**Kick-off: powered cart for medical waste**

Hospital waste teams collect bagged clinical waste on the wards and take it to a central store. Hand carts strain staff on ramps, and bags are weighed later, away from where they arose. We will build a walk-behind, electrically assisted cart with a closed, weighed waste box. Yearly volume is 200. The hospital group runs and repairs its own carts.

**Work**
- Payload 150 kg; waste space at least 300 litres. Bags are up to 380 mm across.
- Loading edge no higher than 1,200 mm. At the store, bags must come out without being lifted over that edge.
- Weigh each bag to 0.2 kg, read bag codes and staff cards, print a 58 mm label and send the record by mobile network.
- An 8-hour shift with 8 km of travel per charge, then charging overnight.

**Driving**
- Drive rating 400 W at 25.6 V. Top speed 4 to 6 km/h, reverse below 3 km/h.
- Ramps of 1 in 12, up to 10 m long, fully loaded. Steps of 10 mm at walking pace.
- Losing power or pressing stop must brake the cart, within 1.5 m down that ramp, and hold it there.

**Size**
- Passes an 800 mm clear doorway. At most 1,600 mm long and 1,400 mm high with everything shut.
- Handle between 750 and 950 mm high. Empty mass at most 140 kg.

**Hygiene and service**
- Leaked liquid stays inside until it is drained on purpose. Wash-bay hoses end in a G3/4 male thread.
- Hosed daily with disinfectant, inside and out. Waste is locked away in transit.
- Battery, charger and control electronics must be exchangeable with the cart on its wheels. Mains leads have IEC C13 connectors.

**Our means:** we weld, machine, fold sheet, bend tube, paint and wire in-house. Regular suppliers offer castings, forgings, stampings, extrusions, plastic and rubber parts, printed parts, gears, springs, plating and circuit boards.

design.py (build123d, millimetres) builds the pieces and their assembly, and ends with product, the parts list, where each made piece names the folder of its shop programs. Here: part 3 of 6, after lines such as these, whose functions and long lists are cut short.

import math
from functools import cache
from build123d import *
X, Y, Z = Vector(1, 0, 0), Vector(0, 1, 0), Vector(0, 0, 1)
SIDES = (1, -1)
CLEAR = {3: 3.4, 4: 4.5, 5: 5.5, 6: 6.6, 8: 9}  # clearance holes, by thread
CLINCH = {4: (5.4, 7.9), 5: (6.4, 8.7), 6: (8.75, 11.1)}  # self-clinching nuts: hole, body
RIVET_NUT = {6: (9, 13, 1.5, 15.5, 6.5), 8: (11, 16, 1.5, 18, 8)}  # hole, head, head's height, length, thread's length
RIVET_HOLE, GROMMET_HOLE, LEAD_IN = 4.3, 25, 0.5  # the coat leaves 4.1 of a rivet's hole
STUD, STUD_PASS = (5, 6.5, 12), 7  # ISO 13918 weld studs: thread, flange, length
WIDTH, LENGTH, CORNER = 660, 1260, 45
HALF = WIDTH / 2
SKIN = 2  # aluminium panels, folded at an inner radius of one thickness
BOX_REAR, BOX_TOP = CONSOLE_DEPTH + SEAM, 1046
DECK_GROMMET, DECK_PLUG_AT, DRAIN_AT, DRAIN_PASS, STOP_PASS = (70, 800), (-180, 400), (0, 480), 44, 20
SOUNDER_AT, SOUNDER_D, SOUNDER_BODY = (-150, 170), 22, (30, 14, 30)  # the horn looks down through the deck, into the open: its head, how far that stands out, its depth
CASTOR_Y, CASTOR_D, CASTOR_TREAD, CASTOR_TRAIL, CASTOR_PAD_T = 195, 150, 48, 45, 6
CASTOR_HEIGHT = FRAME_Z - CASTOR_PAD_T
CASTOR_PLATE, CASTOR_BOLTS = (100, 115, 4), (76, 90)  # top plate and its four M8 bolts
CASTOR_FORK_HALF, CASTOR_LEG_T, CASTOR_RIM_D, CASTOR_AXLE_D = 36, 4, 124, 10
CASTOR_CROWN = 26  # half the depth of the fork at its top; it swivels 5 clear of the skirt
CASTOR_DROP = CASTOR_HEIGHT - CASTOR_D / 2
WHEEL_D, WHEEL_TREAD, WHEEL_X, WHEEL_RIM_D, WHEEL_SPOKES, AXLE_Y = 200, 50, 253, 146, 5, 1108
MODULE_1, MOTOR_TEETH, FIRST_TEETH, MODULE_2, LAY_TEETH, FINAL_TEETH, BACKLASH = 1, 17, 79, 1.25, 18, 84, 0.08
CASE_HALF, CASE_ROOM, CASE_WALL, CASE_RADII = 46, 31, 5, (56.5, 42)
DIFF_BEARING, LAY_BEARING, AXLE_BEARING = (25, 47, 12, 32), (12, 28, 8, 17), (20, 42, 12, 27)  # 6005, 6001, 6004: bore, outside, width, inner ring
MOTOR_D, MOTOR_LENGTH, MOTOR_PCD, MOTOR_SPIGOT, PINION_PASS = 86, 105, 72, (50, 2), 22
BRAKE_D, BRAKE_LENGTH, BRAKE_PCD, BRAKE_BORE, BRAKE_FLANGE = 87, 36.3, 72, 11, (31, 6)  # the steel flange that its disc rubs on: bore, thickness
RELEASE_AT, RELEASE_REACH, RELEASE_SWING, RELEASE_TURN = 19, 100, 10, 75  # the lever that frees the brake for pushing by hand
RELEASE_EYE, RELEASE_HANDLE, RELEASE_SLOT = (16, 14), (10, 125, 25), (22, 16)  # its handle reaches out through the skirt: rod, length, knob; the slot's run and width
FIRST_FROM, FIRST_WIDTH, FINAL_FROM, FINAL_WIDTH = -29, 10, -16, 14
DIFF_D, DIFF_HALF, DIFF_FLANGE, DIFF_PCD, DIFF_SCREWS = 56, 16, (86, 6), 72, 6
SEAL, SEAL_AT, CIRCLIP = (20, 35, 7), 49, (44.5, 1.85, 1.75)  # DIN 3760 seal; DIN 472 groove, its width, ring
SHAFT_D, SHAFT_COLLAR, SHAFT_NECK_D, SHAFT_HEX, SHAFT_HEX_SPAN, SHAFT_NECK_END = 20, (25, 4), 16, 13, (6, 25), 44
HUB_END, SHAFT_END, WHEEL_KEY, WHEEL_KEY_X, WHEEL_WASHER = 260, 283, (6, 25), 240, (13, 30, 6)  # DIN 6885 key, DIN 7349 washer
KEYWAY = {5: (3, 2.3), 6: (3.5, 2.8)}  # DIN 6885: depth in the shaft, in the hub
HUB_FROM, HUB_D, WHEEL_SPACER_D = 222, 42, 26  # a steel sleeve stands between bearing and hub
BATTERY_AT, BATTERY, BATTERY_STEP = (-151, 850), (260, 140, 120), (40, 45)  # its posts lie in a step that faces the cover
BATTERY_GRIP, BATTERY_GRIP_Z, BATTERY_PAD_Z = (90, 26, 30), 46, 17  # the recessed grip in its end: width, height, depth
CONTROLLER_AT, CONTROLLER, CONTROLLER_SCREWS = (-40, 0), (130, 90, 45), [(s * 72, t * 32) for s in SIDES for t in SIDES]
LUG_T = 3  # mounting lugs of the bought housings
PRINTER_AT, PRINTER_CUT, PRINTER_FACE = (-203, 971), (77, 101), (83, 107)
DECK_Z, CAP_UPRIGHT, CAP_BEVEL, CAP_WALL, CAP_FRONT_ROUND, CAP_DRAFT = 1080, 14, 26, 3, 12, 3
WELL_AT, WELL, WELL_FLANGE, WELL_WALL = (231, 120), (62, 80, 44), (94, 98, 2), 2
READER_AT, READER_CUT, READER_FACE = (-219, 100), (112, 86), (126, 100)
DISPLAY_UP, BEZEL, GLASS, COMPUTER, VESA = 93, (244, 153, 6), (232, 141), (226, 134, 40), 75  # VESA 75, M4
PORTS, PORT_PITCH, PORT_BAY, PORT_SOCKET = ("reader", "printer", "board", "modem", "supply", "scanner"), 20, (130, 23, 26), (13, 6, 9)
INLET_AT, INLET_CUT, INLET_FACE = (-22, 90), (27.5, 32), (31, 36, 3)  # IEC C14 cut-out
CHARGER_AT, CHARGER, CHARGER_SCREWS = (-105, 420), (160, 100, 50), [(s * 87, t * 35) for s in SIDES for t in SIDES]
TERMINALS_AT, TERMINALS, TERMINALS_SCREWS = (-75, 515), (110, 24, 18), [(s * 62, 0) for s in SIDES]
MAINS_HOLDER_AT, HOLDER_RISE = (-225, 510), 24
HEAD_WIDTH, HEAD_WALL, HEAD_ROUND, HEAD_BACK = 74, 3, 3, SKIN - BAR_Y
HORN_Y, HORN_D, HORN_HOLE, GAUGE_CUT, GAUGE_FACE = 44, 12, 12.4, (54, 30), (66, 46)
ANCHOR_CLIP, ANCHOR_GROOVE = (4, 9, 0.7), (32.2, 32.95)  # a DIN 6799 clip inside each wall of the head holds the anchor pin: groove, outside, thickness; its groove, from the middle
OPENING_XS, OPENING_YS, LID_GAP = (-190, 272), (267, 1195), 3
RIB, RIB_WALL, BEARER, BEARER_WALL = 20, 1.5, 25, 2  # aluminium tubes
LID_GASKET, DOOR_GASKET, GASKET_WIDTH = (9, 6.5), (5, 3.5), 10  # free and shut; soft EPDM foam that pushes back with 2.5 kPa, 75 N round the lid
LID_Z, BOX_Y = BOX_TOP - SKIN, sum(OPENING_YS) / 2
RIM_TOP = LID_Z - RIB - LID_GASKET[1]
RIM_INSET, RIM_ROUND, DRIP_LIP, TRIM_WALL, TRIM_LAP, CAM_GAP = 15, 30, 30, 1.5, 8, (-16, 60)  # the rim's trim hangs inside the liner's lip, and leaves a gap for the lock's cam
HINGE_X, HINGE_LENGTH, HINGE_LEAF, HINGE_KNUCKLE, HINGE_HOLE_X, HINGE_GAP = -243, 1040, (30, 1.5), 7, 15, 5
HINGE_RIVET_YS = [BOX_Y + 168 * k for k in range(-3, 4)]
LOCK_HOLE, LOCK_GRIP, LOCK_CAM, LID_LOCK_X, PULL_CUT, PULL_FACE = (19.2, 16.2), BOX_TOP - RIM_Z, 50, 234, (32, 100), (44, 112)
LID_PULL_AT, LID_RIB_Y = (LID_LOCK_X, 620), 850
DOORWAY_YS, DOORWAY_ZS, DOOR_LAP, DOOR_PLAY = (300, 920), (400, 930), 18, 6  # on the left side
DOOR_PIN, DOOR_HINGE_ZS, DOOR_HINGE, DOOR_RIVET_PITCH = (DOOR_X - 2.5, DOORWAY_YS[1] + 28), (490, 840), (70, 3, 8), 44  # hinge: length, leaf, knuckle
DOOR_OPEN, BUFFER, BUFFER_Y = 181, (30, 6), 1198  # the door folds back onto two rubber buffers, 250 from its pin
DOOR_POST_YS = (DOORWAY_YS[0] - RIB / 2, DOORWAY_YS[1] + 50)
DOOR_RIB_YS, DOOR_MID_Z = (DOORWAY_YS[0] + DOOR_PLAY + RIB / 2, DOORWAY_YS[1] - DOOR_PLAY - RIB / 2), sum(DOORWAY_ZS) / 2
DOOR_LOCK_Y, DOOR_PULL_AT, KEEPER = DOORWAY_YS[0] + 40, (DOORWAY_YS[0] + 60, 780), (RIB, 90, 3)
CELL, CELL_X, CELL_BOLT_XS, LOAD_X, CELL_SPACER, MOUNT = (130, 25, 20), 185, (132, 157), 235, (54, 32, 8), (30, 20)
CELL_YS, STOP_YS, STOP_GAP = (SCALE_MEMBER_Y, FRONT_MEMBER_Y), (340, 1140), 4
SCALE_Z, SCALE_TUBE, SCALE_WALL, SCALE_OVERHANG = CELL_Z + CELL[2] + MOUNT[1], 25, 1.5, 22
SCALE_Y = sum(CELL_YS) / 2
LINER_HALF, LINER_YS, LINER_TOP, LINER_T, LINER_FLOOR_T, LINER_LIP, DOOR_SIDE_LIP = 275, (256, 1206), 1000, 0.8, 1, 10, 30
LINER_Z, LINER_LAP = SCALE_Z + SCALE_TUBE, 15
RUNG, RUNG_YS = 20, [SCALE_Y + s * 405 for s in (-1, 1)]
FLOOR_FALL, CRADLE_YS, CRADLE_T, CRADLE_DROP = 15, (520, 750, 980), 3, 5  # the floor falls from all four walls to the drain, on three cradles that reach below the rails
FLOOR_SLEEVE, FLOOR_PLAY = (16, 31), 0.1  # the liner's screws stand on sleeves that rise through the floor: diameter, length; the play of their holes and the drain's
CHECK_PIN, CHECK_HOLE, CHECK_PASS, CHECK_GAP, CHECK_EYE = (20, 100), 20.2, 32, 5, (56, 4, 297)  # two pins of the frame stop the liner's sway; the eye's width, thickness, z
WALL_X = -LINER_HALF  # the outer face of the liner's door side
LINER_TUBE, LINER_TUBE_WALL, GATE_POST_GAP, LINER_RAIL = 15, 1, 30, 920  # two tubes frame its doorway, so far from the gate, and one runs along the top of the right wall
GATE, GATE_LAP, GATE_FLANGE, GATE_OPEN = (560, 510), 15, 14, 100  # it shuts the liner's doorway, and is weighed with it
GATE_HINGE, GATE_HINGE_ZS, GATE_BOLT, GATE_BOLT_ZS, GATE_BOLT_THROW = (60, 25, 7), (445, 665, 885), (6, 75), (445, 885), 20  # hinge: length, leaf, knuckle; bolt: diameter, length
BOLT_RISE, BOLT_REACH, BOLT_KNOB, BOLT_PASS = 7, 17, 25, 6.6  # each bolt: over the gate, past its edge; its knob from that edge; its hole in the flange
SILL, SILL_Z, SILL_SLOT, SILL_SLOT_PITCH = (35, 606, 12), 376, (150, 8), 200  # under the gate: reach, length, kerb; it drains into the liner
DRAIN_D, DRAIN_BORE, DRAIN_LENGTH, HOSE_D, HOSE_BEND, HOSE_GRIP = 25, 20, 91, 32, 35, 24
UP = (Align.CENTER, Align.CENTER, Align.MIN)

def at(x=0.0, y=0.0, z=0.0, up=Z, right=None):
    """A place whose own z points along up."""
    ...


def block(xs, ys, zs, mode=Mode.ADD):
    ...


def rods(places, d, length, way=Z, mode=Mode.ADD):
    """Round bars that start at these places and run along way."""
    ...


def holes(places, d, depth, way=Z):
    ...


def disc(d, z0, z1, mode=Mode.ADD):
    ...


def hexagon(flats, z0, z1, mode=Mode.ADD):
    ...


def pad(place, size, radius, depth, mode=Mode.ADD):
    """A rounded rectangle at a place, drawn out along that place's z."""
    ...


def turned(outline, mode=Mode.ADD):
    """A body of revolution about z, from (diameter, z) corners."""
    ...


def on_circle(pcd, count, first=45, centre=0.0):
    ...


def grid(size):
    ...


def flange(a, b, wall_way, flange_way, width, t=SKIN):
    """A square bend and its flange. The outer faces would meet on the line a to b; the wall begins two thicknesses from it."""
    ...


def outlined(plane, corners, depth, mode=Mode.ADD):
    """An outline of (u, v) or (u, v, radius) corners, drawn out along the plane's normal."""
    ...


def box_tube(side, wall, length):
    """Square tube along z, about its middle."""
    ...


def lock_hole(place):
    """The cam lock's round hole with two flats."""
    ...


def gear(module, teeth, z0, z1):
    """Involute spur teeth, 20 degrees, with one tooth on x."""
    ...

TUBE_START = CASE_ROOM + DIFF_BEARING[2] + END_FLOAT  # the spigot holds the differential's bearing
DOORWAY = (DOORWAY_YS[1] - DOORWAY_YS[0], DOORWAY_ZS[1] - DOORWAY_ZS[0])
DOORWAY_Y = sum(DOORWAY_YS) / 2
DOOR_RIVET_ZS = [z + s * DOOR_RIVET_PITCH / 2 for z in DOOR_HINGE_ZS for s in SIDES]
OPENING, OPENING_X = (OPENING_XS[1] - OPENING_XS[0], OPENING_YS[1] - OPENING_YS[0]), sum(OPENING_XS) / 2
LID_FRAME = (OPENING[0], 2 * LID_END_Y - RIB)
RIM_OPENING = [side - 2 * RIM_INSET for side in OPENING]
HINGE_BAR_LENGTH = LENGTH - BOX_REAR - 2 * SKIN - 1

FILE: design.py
def make_hinge_bar():
    """Lies on the rim from wall to wall, and bears the hinge's fixed leaf on its +y face."""
    with BuildPart() as bar:
        box_tube(BEARER, BEARER_WALL, HINGE_BAR_LENGTH)
        holes([(0, BEARER / 2, BOX_Y - y) for y in HINGE_RIVET_YS], RIVET_HOLE, BEARER_WALL, -Y)
    return bar.part


TOP_HALF, TOP_REAR, TOP_FRONT, TOP_CORNER = HALF - SKIN - LID_GAP, BOX_REAR + SKIN + LID_GAP, LENGTH - SKIN - LID_GAP, CORNER - SKIN - LID_GAP


def make_lid():
    left = HINGE_X + HINGE_GAP
    with BuildPart() as lid:
        outlined(Plane.XY, [(left, TOP_REAR, 2), (TOP_HALF, TOP_REAR, 6), (TOP_HALF, TOP_FRONT, TOP_CORNER), (left, TOP_FRONT, 2)], SKIN)
        holes([(HINGE_X + HINGE_HOLE_X, y, 0) for y in HINGE_RIVET_YS], RIVET_HOLE, SKIN)
        lock_hole(at(LID_LOCK_X, BOX_Y, SKIN))
        pad(at(*LID_PULL_AT), PULL_CUT, 3, SKIN, Mode.SUBTRACT)
    return lid.part


def make_hinge_strip():
    """The fixed part of the top. Its right edge is riveted to the hinge bar, and its left one is folded down onto the rim."""
    left, right = -TOP_HALF + 2 * SKIN, HINGE_X - HINGE_GAP
    with BuildPart() as strip:
        outlined(Plane.XY, [(left, TOP_REAR, 2), (right, TOP_REAR, 2), (right, TOP_FRONT, 2), (left, TOP_FRONT, TOP_CORNER - SKIN)], SKIN)
        flange((-TOP_HALF, TOP_REAR + 6, SKIN), (-TOP_HALF, TOP_FRONT - TOP_CORNER - 4, SKIN), X, -Z, BOX_TOP - RIM_TOP)
        holes([(HINGE_X - HINGE_HOLE_X, y, 0) for y in HINGE_RIVET_YS], RIVET_HOLE, SKIN)
    return strip.part


def gasket(opening, t):
    """Foam, drawn free; shut, it is squeezed by about 29%."""
    with BuildPart() as ring:
        pad(at(), (opening[0] + 4 + 2 * GASKET_WIDTH, opening[1] + 4 + 2 * GASKET_WIDTH), 6 + GASKET_WIDTH, t)
        pad(at(), (opening[0] + 4, opening[1] + 4), 6, t, Mode.SUBTRACT)
    return ring.part


def make_lid_gasket():
    return gasket(LID_FRAME, LID_GASKET[0])


def make_door_gasket():
    return gasket(DOORWAY, DOOR_GASKET[0])


def make_lock_keeper():
    """A wear plate behind the lock post, on which the door's cam rides."""
    with BuildPart() as keeper:
        pad(at(), KEEPER, 3, KEEPER[2])
    return keeper.part


def make_door():
    """Seen from inside: x is the cart's y, from the doorway's middle, and z = 0 is the outer face."""
    with BuildPart() as door:
        pad(at(), (DOORWAY[0] + 2 * DOOR_LAP, DOORWAY[1] + 2 * DOOR_LAP), 16, SKIN)
        holes([(DOOR_RIB_YS[1] - DOORWAY_Y, z - DOOR_MID_Z, 0) for z in DOOR_RIVET_ZS], RIVET_HOLE, SKIN)
        lock_hole(at(DOOR_LOCK_Y - DOORWAY_Y, 0, SKIN))
        pad(at(DOOR_PULL_AT[0] - DOORWAY_Y, DOOR_PULL_AT[1] - DOOR_MID_Z), PULL_CUT, 3, SKIN, Mode.SUBTRACT)
    return door.part


# ---------------------------------------------------------------- scale and liner

LINER_LENGTH, LINER_Y = LINER_YS[1] - LINER_YS[0], sum(LINER_YS) / 2
RAIL_EDGE = LOAD_X - SCALE_TUBE / 2 + 1.5 * SCALE_WALL  # the floor lies on this edge of each scale rail
SUMP = Vector(*DRAIN_AT, LINER_Z - FLOOR_FALL * RAIL_EDGE / LINER_HALF)  # the lowest point of its underside
WALL_Z = SUMP.Z + FLOOR_FALL + LINER_FLOOR_T  # the walls stand on its level edge
DRAIN_TOP = SUMP.Z + LINER_FLOOR_T + 0.25  # flush with the lowest side of its hole
WALL_HEIGHT = LINER_TOP - WALL_Z
LINER_DOORWAY, LINER_DOORWAY_ROUND = [side - 2 * GATE_LAP for side in GATE], 25
GATE_X, GATE_YS = WALL_X - TRIM_WALL, (DOORWAY_Y - GATE[0] / 2, DOORWAY_Y + GATE[0] / 2)  # its inner face lies on the edge trim
GATE_PIN = (GATE_X - GATE_HINGE[2] / 2, GATE_YS[1] + 5)
GATE_POST_YS, GATE_POST_ZS = [y + e * (GATE_POST_GAP + LINER_TUBE / 2) for y, e in zip(GATE_YS, (-1, 1))], (WALL_Z, LINER_TOP - 2)
LINER_RAIL_AT = Vector(LINER_HALF + LINER_TUBE / 2, LINER_Y, GATE_POST_ZS[1] - LINER_TUBE / 2)
LOAD_POINTS = [(s * LOAD_X, y) for s in SIDES for y in CELL_YS]


def make_cell_spacer():
    with BuildPart() as spacer:
        pad(at(sum(CELL_BOLT_XS) / 2), CELL_SPACER, 4, CELL_SPACER[2])
        holes([(x, 0, 0) for x in CELL_BOLT_XS], CLEAR[6], CELL_SPACER[2])
    return spacer.part


def make_scale_rail():
    with BuildPart() as rail:
        box_tube(SCALE_TUBE, SCALE_WALL, CELL_YS[1] - CELL_YS[0] + 2 * SCALE_OVERHANG)
        holes([(0, -SCALE_TUBE / 2, y - SCALE_Y) for y in CELL_YS], FLOOR_SLEEVE[0] + FLOOR_PLAY, SCALE_TUBE, Y)
    return rail.part


def make_scale_sleeve():
    """Welded through a scale rail and the floor, so that the liner's screw can be drawn tight and its head stands clear of the liquid; the lower weld is dressed flush."""
    with BuildPart() as sleeve:
        disc(FLOOR_SLEEVE[0], 0, FLOOR_SLEEVE[1])
        disc(CLEAR[8], 0, FLOOR_SLEEVE[1], Mode.SUBTRACT)
    return sleeve.part


def make_scale_rung():
    with BuildPart() as rung:
        box_tube(RUNG, SCALE_WALL, 2 * LOAD_X - SCALE_TUBE)
    return rung.part


def cradle(y):
    """A web between the scale rails, whose upper edge follows the floor at this y; its own y is the height over the sump."""
    half, foot = LOAD_X - SCALE_TUBE / 2, SCALE_Z - CRADLE_DROP - SUMP.Z
    crease = LINER_HALF * (y - SUMP.Y) / (LINER_YS[1] - SUMP.Y)
    side = [(half, foot, 4), *[(x, FLOOR_FALL * x / LINER_HALF) for x in (half, crease)]]
    with BuildPart() as web:
        outlined(Plane.XY, side + [(-c[0], *c[1:]) for c in side[::-1]], CRADLE_T)
    return web.part


def make_rear_cradle():
    return cradle(CRADLE_YS[0])


def make_middle_cradle():
    return cradle(CRADLE_YS[1])


def make_front_cradle():
    return cradle(CRADLE_YS[2])


CHECK_REACH = RUNG_YS[0] - RUNG / 2 - CELL_YS[0]


def make_check_eye():
    """Its hole lies round a check pin, and its +y edge is welded to an end rung."""
    half, t = CHECK_EYE[0] / 2, CHECK_EYE[1]
    with BuildPart() as eye:
        outlined(Plane.XY, [(-half, CHECK_REACH), (-half, 2 - half, 20), (half, 2 - half, 20), (half, CHECK_REACH)], t)
        disc(CHECK_PIN[0] + 2 * CHECK_GAP, 0, t, Mode.SUBTRACT)
    return eye.part


FLOOR_CORNERS = [Vector(s * LINER_HALF - SUMP.X, LINER_YS[k] - SUMP.Y, FLOOR_FALL) for s, k in ((1, 0), (1, 1), (-1, 1), (-1, 0))]  # from the sump


def floor_facets(corners):
    """Flat triangles that fall from the edges between these corners to the sump, which is the origin."""
    with BuildPart() as floor:
        for a, b in zip(corners, corners[1:]):
            slope = Plane(origin=(0, 0, 0), x_dir=b - a, z_dir=a.cross(b))
            sleeves = [Axis((x - SUMP.X, y - SUMP.Y, 0), Z).intersect(slope) for x, y in LOAD_POINTS]
            with BuildSketch(slope) as facet:
                Polygon(*map(slope.to_local_coords, (Vector(), a, b)), align=None)
                Circle((DRAIN_D + FLOOR_PLAY) / 2, mode=Mode.SUBTRACT)
                with Locations(*map(slope.to_local_coords, sleeves)):
                    Circle((FLOOR_SLEEVE[0] + FLOOR_PLAY) / 2, mode=Mode.SUBTRACT)
            extrude(facet.sketch, amount=LINER_FLOOR_T, dir=Z)
    return floor.part


def make_liner_floor():
    """Creased from its two front corners to the drain; it falls 5.5% from the sides and 2% from the front."""
    return floor_facets(FLOOR_CORNERS)


def make_floor_gore():
    """The floor's rear facet, which falls 6.7%; it is butt-welded into the two rear valleys."""
    return floor_facets([FLOOR_CORNERS[-1], FLOOR_CORNERS[0]])


def liner_side(lip):
    """Its outer face lies on x = 0, and the lip turns in toward +x."""
    half = LINER_LENGTH / 2 - 2 * LINER_T
    with BuildPart() as side:
        block((0, LINER_T), (-half, half), (0, WALL_HEIGHT - 2 * LINER_T))
        flange((0, LINER_LAP + 4 - half, WALL_HEIGHT), (0, half - LINER_LAP - 4, WALL_HEIGHT), -Z, X, lip, LINER_T)
    return side.part


def make_liner_side():
    return liner_side(LINER_LIP)

def make_gate_post():
    """Welded outside the liner's wall; it leads the gate's load into the floor and into the wide lip."""
    with BuildPart() as post:
        box_tube(LINER_TUBE, LINER_TUBE_WALL, GATE_POST_ZS[1] - GATE_POST_ZS[0])
    return post.part


def make_liner_rail():
    """Welded outside the right wall, under its lip; it keeps the load from bowing that wall."""
    with BuildPart() as rail:
        box_tube(LINER_TUBE, LINER_TUBE_WALL, LINER_RAIL)
    return rail.part


def make_liner_door_side():
    with BuildPart() as side:
        add(liner_side(DOOR_SIDE_LIP))
        pad(at(0, DOORWAY_Y - LINER_Y, DOOR_MID_Z - WALL_Z, X), LINER_DOORWAY, LINER_DOORWAY_ROUND, LINER_T, Mode.SUBTRACT)
        for k in (-1, 0, 1):
            pad(at(0, DOORWAY_Y - LINER_Y + k * SILL_SLOT_PITCH, SILL_Z + LINER_T + SILL_SLOT[1] / 2 - WALL_Z, X), SILL_SLOT, 2, LINER_T, Mode.SUBTRACT)
    return side.part


def make_liner_sill():
    """A trough whose open side, x = 0, is welded to the liner; the reliefs at its corners are filled by the weld."""
    (reach, length, kerb), t = SILL, LINER_T
    with BuildPart() as sill:
        block((2 * t - reach, 0), (2 * t - length / 2, length / 2 - 2 * t), (0, t))
        flange((-reach, 3 * t - length / 2, 0), (-reach, length / 2 - 3 * t, 0), X, Z, kerb, t)
        for s in SIDES:
            flange((3 * t - reach, s * length / 2, 0), (0, s * length / 2, 0), Y * -s, Z, kerb, t)
    return sill.part


def make_liner_gate():
    """Its inner face lies on x = 0. Three edges are folded outward, and the fourth carries the hinges; a bolt passes through the flange near each free corner.
    The flanges are welded together at those corners."""
    y, z, t = GATE[0] / 2, GATE[1] / 2, LINER_T
    with BuildPart() as gate:
        block((-t, 0), (2 * t - y, y), (2 * t - z, z - 2 * t))
        for s in SIDES:
            flange((0, 3 * t - y, s * z), (0, y, s * z), Z * -s, -X, GATE_FLANGE, t)
        flange((0, -y, 3 * t - z), (0, -y, z - 3 * t), Y, -X, GATE_FLANGE, t)
        holes([(-t - BOLT_RISE, -y, height - DOOR_MID_Z) for height in GATE_BOLT_ZS], BOLT_PASS, t, Y)
    return gate.part


def make_liner_end():
    """Its outer face lies on y = 0; the side flanges lap inside the long walls."""
    half, t = LINER_HALF - LINER_T, LINER_T
    with BuildPart() as end:
        block((2 * t - half, half - 2 * t), (0, t), (0, WALL_HEIGHT - 2 * t))
        flange((4 - half, 0, WALL_HEIGHT), (half - 4, 0, WALL_HEIGHT), -Z, Y, LINER_LIP, t)
        for s in SIDES:
            flange((s * half, 0, 0), (s * half, 0, WALL_HEIGHT - 4), X * -s, Y, LINER_LAP + 2, t)
    return end.part


def make_drain():
    """A spigot for the drain hose; its end, z = 0, is welded into the floor's lowest point and ground flush."""
    with BuildPart() as drain:
        disc(DRAIN_D, -DRAIN_LENGTH, 0)
        disc(DRAIN_BORE, -DRAIN_LENGTH, 0, Mode.SUBTRACT)
    return drain.part


# ---------------------------------------------------------------- standard parts

HEX_FLATS = {5: 8, 6: 10, 8: 13, 12: 18}


@cache
def make_cap_screw(d, length):  # ISO 4762
    head, socket = {4: (7, 3), 5: (8.5, 4), 6: (10, 5)}[d]
    with BuildPart() as screw:
        disc(head, 0, d)
        disc(d, -length, 0)
        hexagon(socket, d / 2, d, Mode.SUBTRACT)
    return screw.part


@cache
def make_button_screw(d, length):  # ISO 7380
    head, socket, height = *{3: (5.7, 2), 4: (7.6, 2.5), 5: (9.5, 3), 6: (10.5, 4), 8: (14, 5)}[d], 0.55 * d
    with BuildPart() as screw:
        turned([(0, -length), (d, -length), (d, 0), (head, 0), (head, 0.2 * height), (0.8 * head, 0.7 * height), (0.55 * head, height), (0, height)])
        hexagon(socket, 0.3 * height, height, Mode.SUBTRACT)
    return screw.part


@cache
def make_hex_bolt(d, length):  # ISO 4017
    with BuildPart() as bolt:
        hexagon(HEX_FLATS[d], 0, {6: 4, 8: 5.3}[d])
        disc(d, -length, 0)
    return bolt.part


@cache
def make_tapping_screw(d, length):
    with BuildPart() as screw:
        turned([(0, -length), (0.3 * d, -length), (d, 0.8 * d - length), (d, 0), (1.9 * d, 0), (1.9 * d, 0.45 * d), (1.25 * d, 0.8 * d), (0, 0.8 * d)])
        for size in ((d, 0.25 * d), (0.25 * d, d)):
            block((-size[0] / 2, size[0] / 2), (-size[1] / 2, size[1] / 2), (0.4 * d, 0.8 * d), Mode.SUBTRACT)
    return screw.part


@cache
def make_nut(d, height, flange_d=0.0, collar=0.0):
    with BuildPart() as nut:
        hexagon(HEX_FLATS[d], 0, height)
        if flange_d:
            disc(flange_d, 0, 1.1)
        if collar:
            disc(0.9 * HEX_FLATS[d], height, height + collar)
        disc(d, 0, height + collar, Mode.SUBTRACT)
    return nut.part


@cache
def make_ring(bore, outside, height):
    with BuildPart() as ring:
        disc(outside, 0, height)
        disc(bore, 0, height, Mode.SUBTRACT)
    return ring.part


@cache
def make_pin(d, length):
    with BuildPart() as pin:
        disc(d, 0, length)
        chamfer(pin.edges().filter_by(GeomType.CIRCLE), 0.06 * d)
    return pin.part


@cache
def make_clinch_nut(d):
    with BuildPart() as nut:
        turned([(d, -0.9), (CLINCH[d][0], -0.9), (CLINCH[d][0], 0), (CLINCH[d][1], 0), (CLINCH[d][1], 2 + 2 * (d == 6)), (d, 2 + 2 * (d == 6))])
    return nut.part


@cache
def make_rivet_nut(d):
    hole, head, height, length, thread = RIVET_NUT[d]
    with BuildPart() as nut:
        turned([(d + 0.6, height), (head, height), (head, 0), (hole, 0), (hole, height - length), (d, height - length), (d, height - length + thread), (d + 0.6, height - length + thread)])
    return nut.part


@cache
def make_insert(d, length):
    with BuildPart() as insert:
        disc(d + 1, -length, 0)
        disc(d, -length, 0, Mode.SUBTRACT)
    return insert.part


@cache
def make_blind_rivet(grip, head=8.4, closed=False):
    """As set in a stack of this thickness."""
    d, rim, crown, bulb, bore = 4, 0.59, 1.7, 5.8, 2.45 / 2
    with BuildPart() as rivet:
        with BuildSketch(Plane.XZ):
            with BuildLine():
                Polyline((head / 2, rim), (head / 2, 0), (d / 2, 0), (d / 2, -grip))
                Spline((d / 2, -grip), (bulb / 2, -grip - 0.4 * d), (0.54 * d, -grip - d), tangents=((1, 0), (-0.2, -1)))
                Polyline((0.54 * d, -grip - d), (bore, -grip - d), (bore, crown))
                ThreePointArc((bore, crown), (0.32 * head, rim + 0.72 * (crown - rim)), (head / 2, rim))
            make_face()
        revolve(axis=Axis.Z)
        if closed:
            disc(d - 1, -grip - d, 1 - grip - d)
    return rivet.part


def make_e_clip():  # DIN 6799, open toward +x
    groove, outside, t = ANCHOR_CLIP
    with BuildPart() as clip:
        disc(outside, 0, t)
        disc(groove, 0, t, Mode.SUBTRACT)
        block((0, outside), (-0.42 * groove, 0.42 * groove), (0, t), Mode.SUBTRACT)
    return clip.part


@cache
def make_weld_stud():
    with BuildPart() as stud:
        disc(STUD[1], 0, 1)
        disc(STUD[0], 1, STUD[2])
    return stud.part


@cache
def make_grommet():
    bore, outside, lip = 19, 29, 2
    with BuildPart() as grommet:
        for z in (0, -SKIN - lip):
            disc(outside, z, z + lip)
        fillet(grommet.edges(), 0.4 * lip)
        disc(GROMMET_HOLE, -SKIN, 0)
        disc(bore, -SKIN - lip, lip, Mode.SUBTRACT)
        fillet(grommet.edges().filter_by(GeomType.CIRCLE).filter_by(lambda e: abs(e.radius - bore / 2) < 0.01), 0.2 * lip)
    return grommet.part


def make_deck_plug():
    """It is pulled from below to flush out the room round the liner."""
    with BuildPart() as plug:
        add(make_grommet())
        disc(GROMMET_HOLE, -SKIN, 0)
    return plug.part


BOOT_FOLDS, BOOT_COLLAR, BOOT_LIP = [(42, 2), (34, 7), (42, 12), (32, 17), (38, 22)], (27, 34), (50, 2)  # diameter and height of each fold; the collar's span; the lips at the deck


def make_drain_boot():
    """Snaps into the deck, whose top is z = 0, and grips the spigot; it is too soft to load the scale."""
    (outside, lip), wall = BOOT_LIP, 3
    foot = [(BOOT_FOLDS[0][0], -SKIN - lip), (outside, -SKIN - lip), (outside, -SKIN), (DRAIN_PASS, -SKIN), (DRAIN_PASS, 0), (outside, 0), (outside, lip)]
    folds = BOOT_FOLDS + [(DRAIN_D + wall, z) for z in BOOT_COLLAR]
    with BuildPart() as boot:
        turned(foot + folds + [(d - wall, z) for d, z in folds[::-1] + foot[:1]])
    return boot.part


@cache
def make_inner_ring(bearing):
    return make_ring(bearing[0], bearing[3], bearing[2])


@cache
def make_outer_ring(bearing):
    """With its balls and seals."""
    bore, outside, width, inner = bearing
    lip = outside - (inner - bore)
    with BuildPart() as ring:
        turned([(outside, 0), (outside, width), (lip, width), (lip, width - 0.3), (inner + 0.1, width - 0.3), (inner + 0.1, 0.3), (lip, 0.3), (lip, 0)])
    return ring.part


@cache
def make_key(key):
    with BuildPart() as bar:
        with BuildSketch():
            SlotOverall(key[1], key[0])
        extrude(amount=key[0])
    return bar.part


def make_shaft_seal():
    bore, outside, width = SEAL
    with BuildPart() as seal:
        turned([(outside, 0), (outside, width), (outside - 3, width), (outside - 3, 2), (bore + 5, 2), (bore + 5, width - 1), (bore + 1, width - 1), (bore, width - 2), (bore + 2, 0)])
    return seal.part


def make_circlip():
    with BuildPart() as ring:
        disc(CIRCLIP[0], 0, CIRCLIP[2])
        disc(CIRCLIP[0] - 8, 0, CIRCLIP[2], Mode.SUBTRACT)
        block((-3.5, 3.5), (-CIRCLIP[0], 0), (0, CIRCLIP[2]), Mode.SUBTRACT)
    return ring.part


# ---------------------------------------------------------------- bought units: castors, wheels, motor, brake, differential

TYRE_KEY = (2, 16)  # the rib that each tyre is cast round: height, width


def make_castor_plate():
    """Top plate, upper ball race and king pin."""
    with BuildPart() as plate:
        pad(at(), CASTOR_PLATE, 10, -CASTOR_PLATE[2])
        holes([(x, y, 0) for x, y in grid(CASTOR_BOLTS)], CLEAR[8], CASTOR_PLATE[2], -Z)
        turned([(0, -4), (76, -4), (72, -12), (20, -12), (20, -24.1), (48, -24.1), (44, -29), (0, -29)])
    return plate.part


def make_castor_fork():
    """The wheel trails toward -y."""
    inner = CASTOR_FORK_HALF - CASTOR_LEG_T
    with BuildPart() as fork:
        with BuildSketch(Plane.YZ):
            with BuildLine():
                Polyline((-CASTOR_TRAIL - 14, 2 - CASTOR_DROP), (-CASTOR_CROWN - 4, -45), (-CASTOR_CROWN, -12.1), (CASTOR_CROWN, -12.1), (CASTOR_CROWN, -40), (-CASTOR_TRAIL + 12, -7 - CASTOR_DROP))
                ThreePointArc((-CASTOR_TRAIL + 12, -7 - CASTOR_DROP), (-CASTOR_TRAIL - 4, -13.5 - CASTOR_DROP), (-CASTOR_TRAIL - 14, 2 - CASTOR_DROP))
            make_face()
        extrude(amount=CASTOR_FORK_HALF, both=True)
        block((-inner, inner), (-CASTOR_D, CASTOR_D), (-CASTOR_HEIGHT, -24), Mode.SUBTRACT)
        disc(84, -24, -12.1)
        disc(20.1, -24, -12, Mode.SUBTRACT)
        holes([(-CASTOR_FORK_HALF, -CASTOR_TRAIL, -CASTOR_DROP)], CASTOR_AXLE_D, 2 * CASTOR_FORK_HALF, X)
    return fork.part


def make_castor_axle():
    with BuildPart() as axle:
        disc(CASTOR_AXLE_D, -CASTOR_FORK_HALF, CASTOR_FORK_HALF)
        for s in SIDES:
            hexagon(16, s * CASTOR_FORK_HALF, s * (CASTOR_FORK_HALF + 5))
    return axle.part


def make_castor_wheel():
    hub, rim = CASTOR_FORK_HALF - CASTOR_LEG_T - 0.3, CASTOR_TREAD / 2
    half = [(CASTOR_AXLE_D + 0.1, hub), (24, hub), (24, rim), (44, rim), (48, 6), (CASTOR_RIM_D - 18, 6), (CASTOR_RIM_D - 12, rim), (CASTOR_RIM_D, rim), (CASTOR_RIM_D, TYRE_KEY[1] / 2), (CASTOR_RIM_D + 2 * TYRE_KEY[0], TYRE_KEY[1] / 2)]
    with BuildPart() as wheel:
        turned(half + [(d, -z) for d, z in half[::-1]])
    return wheel.part


@cache
def make_tyre(bore, outside, width, shoulder):
    with BuildPart() as tyre:
        disc(outside, -width / 2, width / 2)
        fillet(tyre.edges().filter_by(GeomType.CIRCLE), shoulder)
        disc(bore, -width / 2, width / 2, Mode.SUBTRACT)
        disc(bore + 2 * TYRE_KEY[0], -TYRE_KEY[1] / 2, TYRE_KEY[1] / 2, Mode.SUBTRACT)
    return tyre.part


def make_drive_wheel():
    """z counts from the middle of the axle; the hub bears on the spacer, and its wall is 8 thick over the keyway."""
    inner, outer = WHEEL_X - WHEEL_TREAD / 2, WHEEL_X + WHEEL_TREAD / 2
    with BuildPart() as wheel:
        turned([(SHAFT_D, HUB_FROM), (HUB_D, HUB_FROM), (HUB_D, WHEEL_X - 8), (WHEEL_RIM_D - 12, WHEEL_X - 8), (WHEEL_RIM_D - 8, inner), (WHEEL_RIM_D, inner),
                (WHEEL_RIM_D, outer), (WHEEL_RIM_D - 8, outer), (WHEEL_RIM_D - 12, WHEEL_X - 3), (HUB_D, WHEEL_X - 3), (HUB_D - 2, HUB_END), (SHAFT_D, HUB_END)])
        add(Pos(0, 0, WHEEL_X - TYRE_KEY[1] / 2) * make_ring(WHEEL_RIM_D - 2, WHEEL_RIM_D + 2 * TYRE_KEY[0], TYRE_KEY[1]))
        for k in range(WHEEL_SPOKES):
            spoke = Plane.XZ.rotated((0, 0, 360 * (k + 0.5) / WHEEL_SPOKES)).offset(-4)
            outlined(spoke, [(18, WHEEL_X - 4), (WHEEL_RIM_D / 2 - 2, WHEEL_X - 4), (WHEEL_RIM_D / 2 - 2, outer - 6), (18, HUB_END - 1)], 8)
        block((0, SHAFT_D / 2 + KEYWAY[WHEEL_KEY[0]][1]), (-WHEEL_KEY[0] / 2, WHEEL_KEY[0] / 2), (HUB_FROM, HUB_END), Mode.SUBTRACT)
    return wheel.part


MOTOR_TERMINALS = at(0, MOTOR_D / 2 + 14, -60, Y)  # the top of its terminal box


def make_motor_housing():
    """The face lies on z = 0 and the body runs toward -z, with a bearing in each end shield."""
    with BuildPart() as housing:
        disc(MOTOR_D, -MOTOR_LENGTH, 0)
        chamfer(housing.edges().filter_by(GeomType.CIRCLE), 1)
        disc(MOTOR_SPIGOT[0] - 0.04, 0, MOTOR_SPIGOT[1])
        pad(MOTOR_TERMINALS, (30, 36), 3, -20)
        disc(MOTOR_D - 6, 14 - MOTOR_LENGTH, -14, Mode.SUBTRACT)
        disc(15.1, -MOTOR_LENGTH, MOTOR_SPIGOT[1], Mode.SUBTRACT)
        holes([(x, y, 0) for x, y in on_circle(MOTOR_PCD, 4)], 5, 11, -Z)
        holes([(x, y, -MOTOR_LENGTH) for x, y in on_circle(BRAKE_PCD, 3, 90)], 4, 11)
    return housing.part


def make_motor_stator():
    with BuildPart() as stator:
        with BuildSketch(Plane.XY.offset(-78)):
            Circle(MOTOR_D / 2 - 3)
            Circle(23, mode=Mode.SUBTRACT)
            with PolarLocations(28, 12):
                Rectangle(13, 3, mode=Mode.SUBTRACT)
        extrude(amount=52)
        for z in (-86, -26):  # winding heads
            add(Pos(0, 0, z) * make_ring(50, 74, 8))
    return stator.part


def make_motor_rotor():
    """The pinion is cut on the shaft; the tail is keyed to the brake's hub."""
    pinion, brake = FIRST_FROM + CASE_HALF - 1, -MOTOR_LENGTH - BRAKE_FLANGE[1]
    with BuildPart() as rotor:
        turned([(0, brake - 20), (BRAKE_BORE, brake - 20), (BRAKE_BORE, -MOTOR_LENGTH + 1), (15, -MOTOR_LENGTH + 1), (15, 14.1 - MOTOR_LENGTH), (20, 14.1 - MOTOR_LENGTH), (20, -78), (45, -78), (45, -26), (20, -26), (20, -14.1), (15, -14.1), (15, 4), (14, 4), (14, pinion), (0, pinion)])
        gear(MODULE_1, MOTOR_TEETH, pinion, pinion + FIRST_WIDTH + 2)
        block((0, BRAKE_BORE / 2 + 1.5), (-2, 2), (brake - 17, brake - 1))
    return rotor.part


def make_brake_flange():
    """The ground steel face on which the springs press the disc; z = 0 lies on the motor's tail."""
    with BuildPart() as plate:
        disc(BRAKE_D, 0, BRAKE_FLANGE[1])
        disc(BRAKE_FLANGE[0], 0, BRAKE_FLANGE[1], Mode.SUBTRACT)
        holes([(x, y, 0) for x, y in on_circle(BRAKE_PCD, 3, 90)], 4.3, BRAKE_FLANGE[1])
    return plate.part


def make_brake_body():
    """Coil body, armature plate and spacer sleeves; z = 0 lies on the flange."""
    screws = [(x, y, 0) for x, y in on_circle(BRAKE_PCD, 3, 90)]
    with BuildPart() as body:
        disc(BRAKE_D, 11.2, BRAKE_LENGTH)
        chamfer(body.edges().group_by(Axis.Z)[-1], 1)
        disc(BRAKE_D - 1, 6, 11)
        rods(screws, 8, 12)
        disc(25, 0, BRAKE_LENGTH, Mode.SUBTRACT)
        holes(screws, 4.3, BRAKE_LENGTH)
        for s in SIDES:  # pivots of the release lever
            rods([(0, 0, RELEASE_AT)], 5, BRAKE_D / 2 + 6, (Y * s).rotate(Axis.Z, RELEASE_TURN))
        disc(25, 0, BRAKE_LENGTH, Mode.SUBTRACT)
    return body.part


def make_brake_lever():
    """A yoke round the brake, pivoted on y, with its handle along x."""
    r = BRAKE_D / 2 + 2.5
    with BuildPart() as lever:
        add(Pos(0, 0, -5) * make_ring(2 * r, 2 * r + 5, 10))
        block((-BRAKE_D, -6), (-BRAKE_D, BRAKE_D), (-5, 5), Mode.SUBTRACT)
        holes([(0, -BRAKE_D, 0)], 5.1, 2 * BRAKE_D, Y)
        rods([(r + 1, 0, 0)], 7, RELEASE_REACH - r - 1, X)
        rods([(RELEASE_REACH, 0, -RELEASE_EYE[1] / 2)], *RELEASE_EYE)
        holes([(RELEASE_REACH, 0, -RELEASE_EYE[1] / 2)], 8, RELEASE_EYE[1])
    return lever.part


def make_release_handle():
    """Its M8 end, below z = 0, goes into the lever's eye."""
    d, length, knob = RELEASE_HANDLE
    with BuildPart() as handle:
        disc(8, 2 - RELEASE_EYE[1], 0)
        disc(d, 0, length)
        with Locations((0, 0, length)):
            Sphere(knob / 2)
    return handle.part


def make_brake_switch():
    """In the lever's frame, on the brake's rim. The lever holds its plunger in, and its contact shut, only while the brake is engaged."""
    with BuildPart() as switch:
        block((BRAKE_D / 2 - 3, BRAKE_D / 2 + 22), (-10, 10), (-13, -5.5))
        rods([(BRAKE_D / 2 + 16, 0, -5.5)], 3, 2)
        disc(BRAKE_D, -13, 0, Mode.SUBTRACT)
    return switch.part


def make_brake_disc():
    with BuildPart() as rotor:
        disc(62, 0.05, 5.95)
        disc(24, 0.05, 18)
        disc(BRAKE_BORE, 0, 18, Mode.SUBTRACT)
        block((0, BRAKE_BORE / 2 + 1.8), (-2, 2), (0, 18), Mode.SUBTRACT)
    return rotor.part


def make_differential_case():
    """With its cross pin and the two bevel planets, whose teeth are not drawn."""
    flange_at = FINAL_FROM + FINAL_WIDTH
    half = [(SHAFT_NECK_D + 0.4, TUBE_START), (DIFF_BEARING[0], TUBE_START), (DIFF_BEARING[0], CASE_ROOM), (30, CASE_ROOM), (30, DIFF_HALF), (DIFF_D - 0.04, DIFF_HALF)]
    room = [(SHAFT_NECK_D + 0.4, 24.1), (22, 24.1), (22, 12), (46, 12)]
    with BuildPart() as case:
        turned(half + [(d, -z) for d, z in half[::-1]] + [(d, -z) for d, z in room] + room[::-1])
        add(Pos(0, 0, flange_at) * make_ring(DIFF_D - 2, *DIFF_FLANGE))
        holes([(x, y, flange_at) for x, y in on_circle(DIFF_PCD, DIFF_SCREWS, 0)], CLEAR[6], DIFF_FLANGE[1])
        rods([(-24, 0, 0)], 8, 48, X)
        with Locations(*[at(s * 12, 0, 0, X * s) for s in SIDES]):
            Cone(5.5, 10, 7.5, align=UP)
    return case.part


def make_side_gear():
    with BuildPart() as wheel:
        turned([(0, 5), (20, 5), (37, 10.5), (37, 11.9), (21.9, 11.9), (21.9, 24), (0, 24)])
        hexagon(SHAFT_HEX + 0.06, 5, 24, Mode.SUBTRACT)
    return wheel.part


# ---------------------------------------------------------------- bought units: electrics

# Where their leads end, from each unit's middle
SOCKET, TERMINAL_RISE, CONTACTOR_PITCH = (14, 10, 8), 8, 26
POLE_D, POLE_LENGTHS, FUSE, LUG = 8, (33, 13), (24, 24, 20), (17, 2, 26)  # the plus post takes fuse, lug, insulator and nut; the lug's palm, thickness and reach
INSULATOR, FUSE_LUG_BORE = (8.2, 10.2, 4, 20, 2), 10.5  # a shoulder washer: bore, sleeve and its length, flange and its thickness
BATTERY_POLES = [at(BATTERY_STEP[0] - BATTERY[0] / 2 - 4, s * 40, BATTERY[2] - BATTERY_STEP[1] / 2, -X) for s in SIDES]  # plus, minus
CONTROLLER_STUDS = {name: (20 * k - 50, 30) for k, name in enumerate(("U", "V", "W", "B-", "B+"))}
CONTROLLER_SOCKETS = {name: (17 * k - 51, -25) for k, name in enumerate(("Hall", "brake", "release", "throttle", "signals", "key", "coil"))}
TERMINAL_WAYS, TERMINAL_ROW, TERMINAL_SEAT = {name: 13 * k - 45.5 for k, name in enumerate(("run", "brake", "key", "B+", "charge", "B-", "12 V", "0 V"))}, 6, 13
CONVERTER_SOCKETS = {name: (20 * k - 30, -22) for k, name in enumerate(("key", "B-", "12 V", "0 V"))}
MODEM_SOCKETS = {"supply": (-20, -16), "data": (20, 16), "aerial": (-20, 16)}


@cache
def make_housed(size, screws, sockets=(), hole=CLEAR[4]):
    """An electric unit in its case, on z = 0, with a lug under each screw and keyed sockets on top."""
    reach = max(u for u, v in screws) + 6
    with BuildPart() as unit:
        pad(at(), size, 4, size[2])
        chamfer(unit.faces().sort_by(Axis.Z)[-1].edges(), 1.5)
        pad(at(), (2 * reach, min(size[1], 2 * max(v for u, v in screws) + 18)), 3, LUG_T)
        holes([(u, v, 0) for u, v in screws], hole, LUG_T)
        for u, v in sockets:
            pad(at(u, v, size[2]), SOCKET, 1, SOCKET[2])
    return unit.part


def make_controller():
    with BuildPart() as unit:
        add(make_housed(CONTROLLER, tuple(CONTROLLER_SCREWS), tuple(CONTROLLER_SOCKETS.values()), STUD_PASS))
        rods([(u, v, CONTROLLER[2]) for u, v in CONTROLLER_STUDS.values()], 10, TERMINAL_RISE)
    return unit.part


def make_studded(size, screws, pitch):
    with BuildPart() as unit:
        add(make_housed(size, tuple(screws), hole=STUD_PASS))
        rods([(s * pitch / 2, 0, size[2]) for s in SIDES], 10, TERMINAL_RISE)
    return unit.part


def make_charger():
    with BuildPart() as unit:
        add(make_housed(CHARGER, tuple(CHARGER_SCREWS)))
        for k in range(9):  # cooling fins
            block((-CHARGER[0] / 2, CHARGER[0] / 2), (10 * k - 43, 10 * k - 37), (CHARGER[2] - 8, CHARGER[2]), Mode.SUBTRACT)
    return unit.part


def make_terminal_strip():
    with BuildPart() as unit:
        add(make_housed(TERMINALS, tuple(TERMINALS_SCREWS)))
        for u in TERMINAL_WAYS.values():
            block((u - 5, u + 5), (-TERMINALS[1], TERMINALS[1]), (TERMINAL_SEAT - 3, TERMINALS[2]), Mode.SUBTRACT)
        rods([(u, s * TERMINAL_ROW, TERMINAL_SEAT - 3) for u in TERMINAL_WAYS.values() for s in SIDES], 7, 3)
    return unit.part


def make_battery():
    with BuildPart() as pack:
        pad(at(), BATTERY, 6, BATTERY[2])
        fillet(pack.faces().filter_by(Axis.Z).edges(), 3)
        block((-BATTERY[0], BATTERY_STEP[0] - BATTERY[0] / 2), (-BATTERY[1], BATTERY[1]), (BATTERY[2] - BATTERY_STEP[1], BATTERY[2]), Mode.SUBTRACT)
        rods([pole.position for pole in BATTERY_POLES], 18, 4, X)
        for pole, length in zip(BATTERY_POLES, POLE_LENGTHS):
            rods([pole.position], POLE_D, length, -X)
        minus = BATTERY_POLES[1].position
        for s in SIDES:  # ribs that keep the minus lug from turning
            block((minus.X - 6, minus.X + 4), (minus.Y + s * 3.8, minus.Y + s * 5.8), (minus.Z + 14, BATTERY[2] - 3))
        (width, height, depth), end = BATTERY_GRIP, -BATTERY[0] / 2
        pad(at(end, 0, BATTERY_GRIP_Z, X), (width, height), 6, depth, Mode.SUBTRACT)
        pad(at(end + 8, 0, BATTERY_GRIP_Z + 12, X), (width, height), 6, depth - 8, Mode.SUBTRACT)  # room for the fingertips behind its lip
    return pack.part


def make_terminal_fuse():
    """It slips over the battery's plus post. Its lower face lies on the pole; its upper one, which is insulated from the post, carries the lug."""
    with BuildPart() as fuse:
        pad(at(), FUSE, 3, FUSE[2])
        disc(POLE_D + 0.4, 0, FUSE[2], Mode.SUBTRACT)
        disc(FUSE_LUG_BORE, FUSE[2] - INSULATOR[2], FUSE[2], Mode.SUBTRACT)
    return fuse.part


def make_pole_insulator():
    """Keeps the lug off the live post and its nut, so that all current passes the fuse; z = 0 lies on the lug."""
    bore, sleeve, length, outside, t = INSULATOR
    with BuildPart() as washer:
        turned([(bore, -length), (sleeve, -length), (sleeve, 0), (outside, 0), (outside, t), (bore, t)])
    return washer.part


def make_cable_lug(bore=POLE_D + 0.4):
    """Its barrel points along +x."""
    palm, t, reach = LUG
    with BuildPart() as lug:
        disc(palm, 0, t)
        block((0, reach - 8), (-3.5, 3.5), (0, t))
        rods([(reach - 12, 0, 4)], 7.5, 12, X)
        disc(bore, 0, t, Mode.SUBTRACT)
    return lug.part


@cache
def make_cable_holder():
    """A stick-on base with its tie, which is drawn at its widest and is pulled tight on the leads."""
    with BuildPart() as holder:
        pad(at(), (28, 28), 3, 2)
        block((-3, 3), (-4, 4), (0, HOLDER_RISE))
        rods([(0, -4, HOLDER_RISE)], 24, 8, Y)
        holes([(0, -4, HOLDER_RISE)], 21, 8, Y)
    return holder.part


def trim(size, radius, t, lip=0):
    """A profile that grips the edge of an opening in a sheet, which lies between z = 0 and t; its lip hangs below."""
    ring = lambda grow, z0, z1, mode=Mode.ADD: pad(at(z=z0), [side + 2 * grow for side in size], radius + grow, z1 - z0, mode)
    ring(TRIM_LAP, -TRIM_WALL, 0)
    ring(0, -lip, t)
    ring(TRIM_LAP, t, t + TRIM_WALL)
    ring(-TRIM_WALL, -TRIM_WALL - lip, t + TRIM_WALL, Mode.SUBTRACT)


def make_edge_trim():
    with BuildPart() as profile:
        trim(LINER_DOORWAY, LINER_DOORWAY_ROUND, LINER_T)
    return profile.part


def make_rim_trim():
    with BuildPart() as profile:
        trim(RIM_OPENING, RIM_ROUND, SKIN, DRIP_LIP)
        block((0, OPENING[0]), CAM_GAP, (-DRIP_LIP, DRIP_LIP), Mode.SUBTRACT)
    return profile.part


@cache
def make_buffer():
    with BuildPart() as buffer:
        disc(BUFFER[0], 0, BUFFER[1])
        fillet(buffer.edges().group_by(Axis.Z)[-1], 2)
    return buffer.part


@cache
def make_panel_unit(cut, face, proud, depth, panel):
    """A unit that snaps into a panel whose outer face lies on z = 0."""
    with BuildPart() as unit:
        pad(at(), face, 3, proud)
        chamfer(unit.faces().sort_by(Axis.Z)[-1].edges(), 0.4 * proud)
        pad(at(), (cut[0] - 0.4, cut[1] - 0.4), 4, -depth)
        for s in SIDES:
            outlined(Plane.XZ.offset(-5), [(s * (cut[0] / 2 - 1), -panel), (s * (cut[0] / 2 + 0.5), -panel), (s * (cut[0] / 2 - 1), -panel - 7)], 10)
    return unit.part


def make_printer():
    with BuildPart() as printer:
        add(make_panel_unit(PRINTER_CUT, PRINTER_FACE, 4, 62, SKIN))
        block((-30, 30), (13, 19), (1, 4), Mode.SUBTRACT)  # label slot
        block((-PRINTER_FACE[0], PRINTER_FACE[0]), (-1, 0), (3.4, 4), Mode.SUBTRACT)  # seam of the roll door
        pad(at(0, -14, 3), (30, 14), 5, 1, Mode.SUBTRACT)  # its finger latch
        holes([(-26, 45, 3)], 6, 1)  # feed key
    return printer.part


def make_tear_bar():
    with BuildPart() as bar:
        block((-28, 28), (13, 18), (1, 7))
    return bar.part


def make_card_reader():
    with BuildPart() as reader:
        add(make_panel_unit(READER_CUT, READER_FACE, 2, 18, CAP_WALL))
        pad(at(z=1), (90, 58), 4, 1, Mode.SUBTRACT)
    return reader.part


def make_inlet():
    with BuildPart() as inlet:
        add(make_panel_unit(INLET_CUT, INLET_FACE[:2], INLET_FACE[2], 24, SKIN))
        outlined(Plane.XY.offset(-13), [(-12, -3), (12, -3), (12, 8), (7, 13), (-7, 13), (-12, 8)], 16, Mode.SUBTRACT)
        for u, v in ((-7, 3), (7, 3), (0, 7)):
            block((u - 1, u + 1), (v - 2, v + 2), (-13, 0))
    return inlet.part


def make_inlet_cap():
    """Grips the inlet's flange, and is pulled off for charging; its tether is not drawn."""
    with BuildPart() as cap:
        pad(at(), [side + 4 for side in INLET_FACE[:2]], 5, INLET_FACE[2] + 2)
        fillet(cap.faces().sort_by(Axis.Z)[-1].edges(), 1.5)
        pad(at(), INLET_FACE, 3, INLET_FACE[2], Mode.SUBTRACT)
    return cap.part


def make_pull():
    with BuildPart() as pull:
        add(make_panel_unit(PULL_CUT, PULL_FACE, 2, 16, SKIN))
        pad(at(z=-14), (PULL_CUT[0] - 5, PULL_CUT[1] - 5), 3, 16, Mode.SUBTRACT)
    return pull.part


def make_gauge():
    with BuildPart() as gauge:
        add(make_panel_unit(GAUGE_CUT, GAUGE_FACE, 1.5, 12, HEAD_WALL))
        pad(at(z=0.5), (GAUGE_FACE[0] - 5, GAUGE_FACE[1] - 5), 2, 1, Mode.SUBTRACT)
    return gauge.part


@cache
def make_pane(size, radius, t):
    with BuildPart() as pane:
        pad(at(), size, radius, t)
    return pane.part


@cache
def make_panel_switch(d, head, proud, depth, slot=False):
    """A round switch or lamp with a threaded body."""
    with BuildPart() as switch:
        disc(head, 0, proud)
        fillet(switch.edges().group_by(Axis.Z)[-1], 0.45 * proud)
        disc(d, -depth, 0)
        if slot:
            block((-0.8, 0.8), (-4, 4), (-4, proud), Mode.SUBTRACT)
    return switch.part


def make_sounder():
    """Its mouth looks along +z."""
    head, proud, depth = SOUNDER_BODY
    with BuildPart() as sounder:
        disc(head, 0, proud)
        chamfer(sounder.edges().group_by(Axis.Z)[-1], 1)
        disc(SOUNDER_D, -depth, 0)
        disc(head / 3, proud / 2, proud, Mode.SUBTRACT)
    return sounder.part


@cache
def make_panel_nut(d):
    with BuildPart() as nut:
        hexagon(d + 3, 0, 3)
        disc(d, 0, 3, Mode.SUBTRACT)
    return nut.part


PORT_PLACES = {name: at(PORT_PITCH * (k - 2.5), PORT_BAY[1] - COMPUTER[1] / 2, PORT_BAY[2] / 2 - COMPUTER[2], Y) for k, name in enumerate(PORTS)}


def make_computer():
    """Its ports face down in a step of its back, and are plugged before it goes into the housing."""
    with BuildPart() as computer:
        pad(at(), BEZEL, 7, BEZEL[2])
        fillet(computer.faces().sort_by(Axis.Z)[-1].edges(), 2)
        pad(at(), COMPUTER, 4, -COMPUTER[2])
        pad(at(z=BEZEL[2] - 1), (GLASS[0] + 2.2, GLASS[1] + 2.2), 4, 1, Mode.SUBTRACT)
        holes([(u, v, -COMPUTER[2]) for u, v in grid((VESA, VESA))], 4, 9)
        block((-PORT_BAY[0] / 2, PORT_BAY[0] / 2), (-COMPUTER[1] / 2, PORT_BAY[1] - COMPUTER[1] / 2), (-COMPUTER[2], PORT_BAY[2] - COMPUTER[2]), Mode.SUBTRACT)
        for port in PORT_PLACES.values():
            pad(port, PORT_SOCKET, 1, PORT_SOCKET[2], Mode.SUBTRACT)
    return computer.part


def make_scanner():
    """Stands on its nose; z = 0 is the deck, and the handle leans toward the operator."""
    head = [(-WELL[2], 0, 26, 33), (-22, 1, 28, 36), (0, 3, 27.5, 36), (22, 5, 24, 33), (40, 6, 18.5, 27), (53, 5, 11, 17), (58, 4, 4, 7)]  # z, y, half width, half depth
    handle = [(0, 16, 22), (30, 15.5, 19), (60, 15, 17), (88, 15.5, 19), (98, 14, 17.5), (103, 8, 11)]  # along it, half width, half depth
    along = Plane(origin=(0, -2, 16), x_dir=X, z_dir=(0, -math.cos(math.radians(28)), math.sin(math.radians(28))))
    with BuildPart() as grip:
        for s, a, b in handle:
            with BuildSketch(along.offset(s)):
                Ellipse(a, b)
        loft()
    with BuildPart() as scanner:
        for z, y, a, b in head:
            with BuildSketch(Plane(origin=(0, y, z))):
                Ellipse(a, b)
        loft()
        add(grip.part)
        outlined(Plane.YZ.offset(-5), [(-25, 20), (-56, 30), (-46, 12, 4), (-25, 6)], 10)  # trigger
    return scanner.part

def make_load_cell():
    """x counts from the middle of the cart; the inner end is bolted down, and the outer one carries the load."""
    with BuildPart() as cell:
        pad(at(CELL_X), CELL, 2, CELL[2])
        holes([(x, 0, 0) for x in CELL_BOLT_XS], CLEAR[6], CELL[2])
        holes([(LOAD_X, 0, 0)], 8, CELL[2])
        holes([(x, -CELL[1] / 2, CELL[2] / 2) for x in (190, 202)], 14, CELL[1], Y)
    return cell.part


def make_rubber_mount():
    with BuildPart() as mount:
        disc(MOUNT[0], 0, MOUNT[1])
        disc(8, -16, 0)
        disc(8, MOUNT[1] - 9, MOUNT[1], Mode.SUBTRACT)
    return mount.part


PLUG_RIBS = (-3, -7, -11)


@cache
def make_square_plug(side, wall):
    with BuildPart() as plug:
        pad(at(), (side, side), 1.5 * wall, 2)
        pad(at(), (side - 2 * wall - 2, side - 2 * wall - 2), 0.5 * wall, -12)
        for z in PLUG_RIBS:
            pad(at(z=z), (side - 2 * wall + 0.08, side - 2 * wall + 0.08), 0.5 * wall, 1)
    return plug.part


@cache
def make_reed_switch():
    """The switch and its magnet come in like cases, and are laid side by side."""
    with BuildPart() as switch:
        pad(at(), (32, 14), 2, 8)
    return switch.part


# ---------------------------------------------------------------- bought units: hinges, locks, gas springs, valve

def make_hinge_leaf(side):
    """A leaf of the lid's continuous hinge; the pin runs along y through the origin, and the fixed leaf holds it."""
    (width, t), roll, r = HINGE_LEAF, 52, HINGE_KNUCKLE / 2
    with BuildPart() as leaf:
        block((0, side * width), (-HINGE_LENGTH / 2, HINGE_LENGTH / 2), (-r, t - r))
        rods([(0, -HINGE_LENGTH / 2, 0)], HINGE_KNUCKLE, HINGE_LENGTH, Y)
        with Locations(*[(0, (k + 0.5) * roll - HINGE_LENGTH / 2, 0) for k in range(side < 0, HINGE_LENGTH // roll, 2)]):
            Box(HINGE_KNUCKLE + 0.6, roll + 0.2, HINGE_KNUCKLE + 1, mode=Mode.SUBTRACT)
        rods([(0, -HINGE_LENGTH / 2, 0)], 4 if side < 0 else 4.06, HINGE_LENGTH, Y, Mode.ADD if side < 0 else Mode.SUBTRACT)
        holes([(side * HINGE_HOLE_X, y - BOX_Y, -r) for y in HINGE_RIVET_YS], RIVET_HOLE, t)
    return leaf.part


def make_door_hinge_fixed():
    """The pin runs along z through the origin."""
    length, t, knuckle = DOOR_HINGE
    skin, rivets = -HALF - DOOR_PIN[0], DOOR_POST_YS[1] - DOOR_PIN[1]
    with BuildPart() as leaf:
        block((skin - t, skin), (-2, rivets + 10), (-length / 2, length / 2))
        for s in SIDES:
            disc(knuckle, s * length / 4, s * length / 2)
            block((0, skin), (-2, knuckle / 2), (s * length / 4, s * length / 2))
        disc(4, -length / 2, length / 2)
        holes([(skin, rivets, s * DOOR_RIVET_PITCH / 2) for s in SIDES], RIVET_HOLE, t, -X)
    return leaf.part
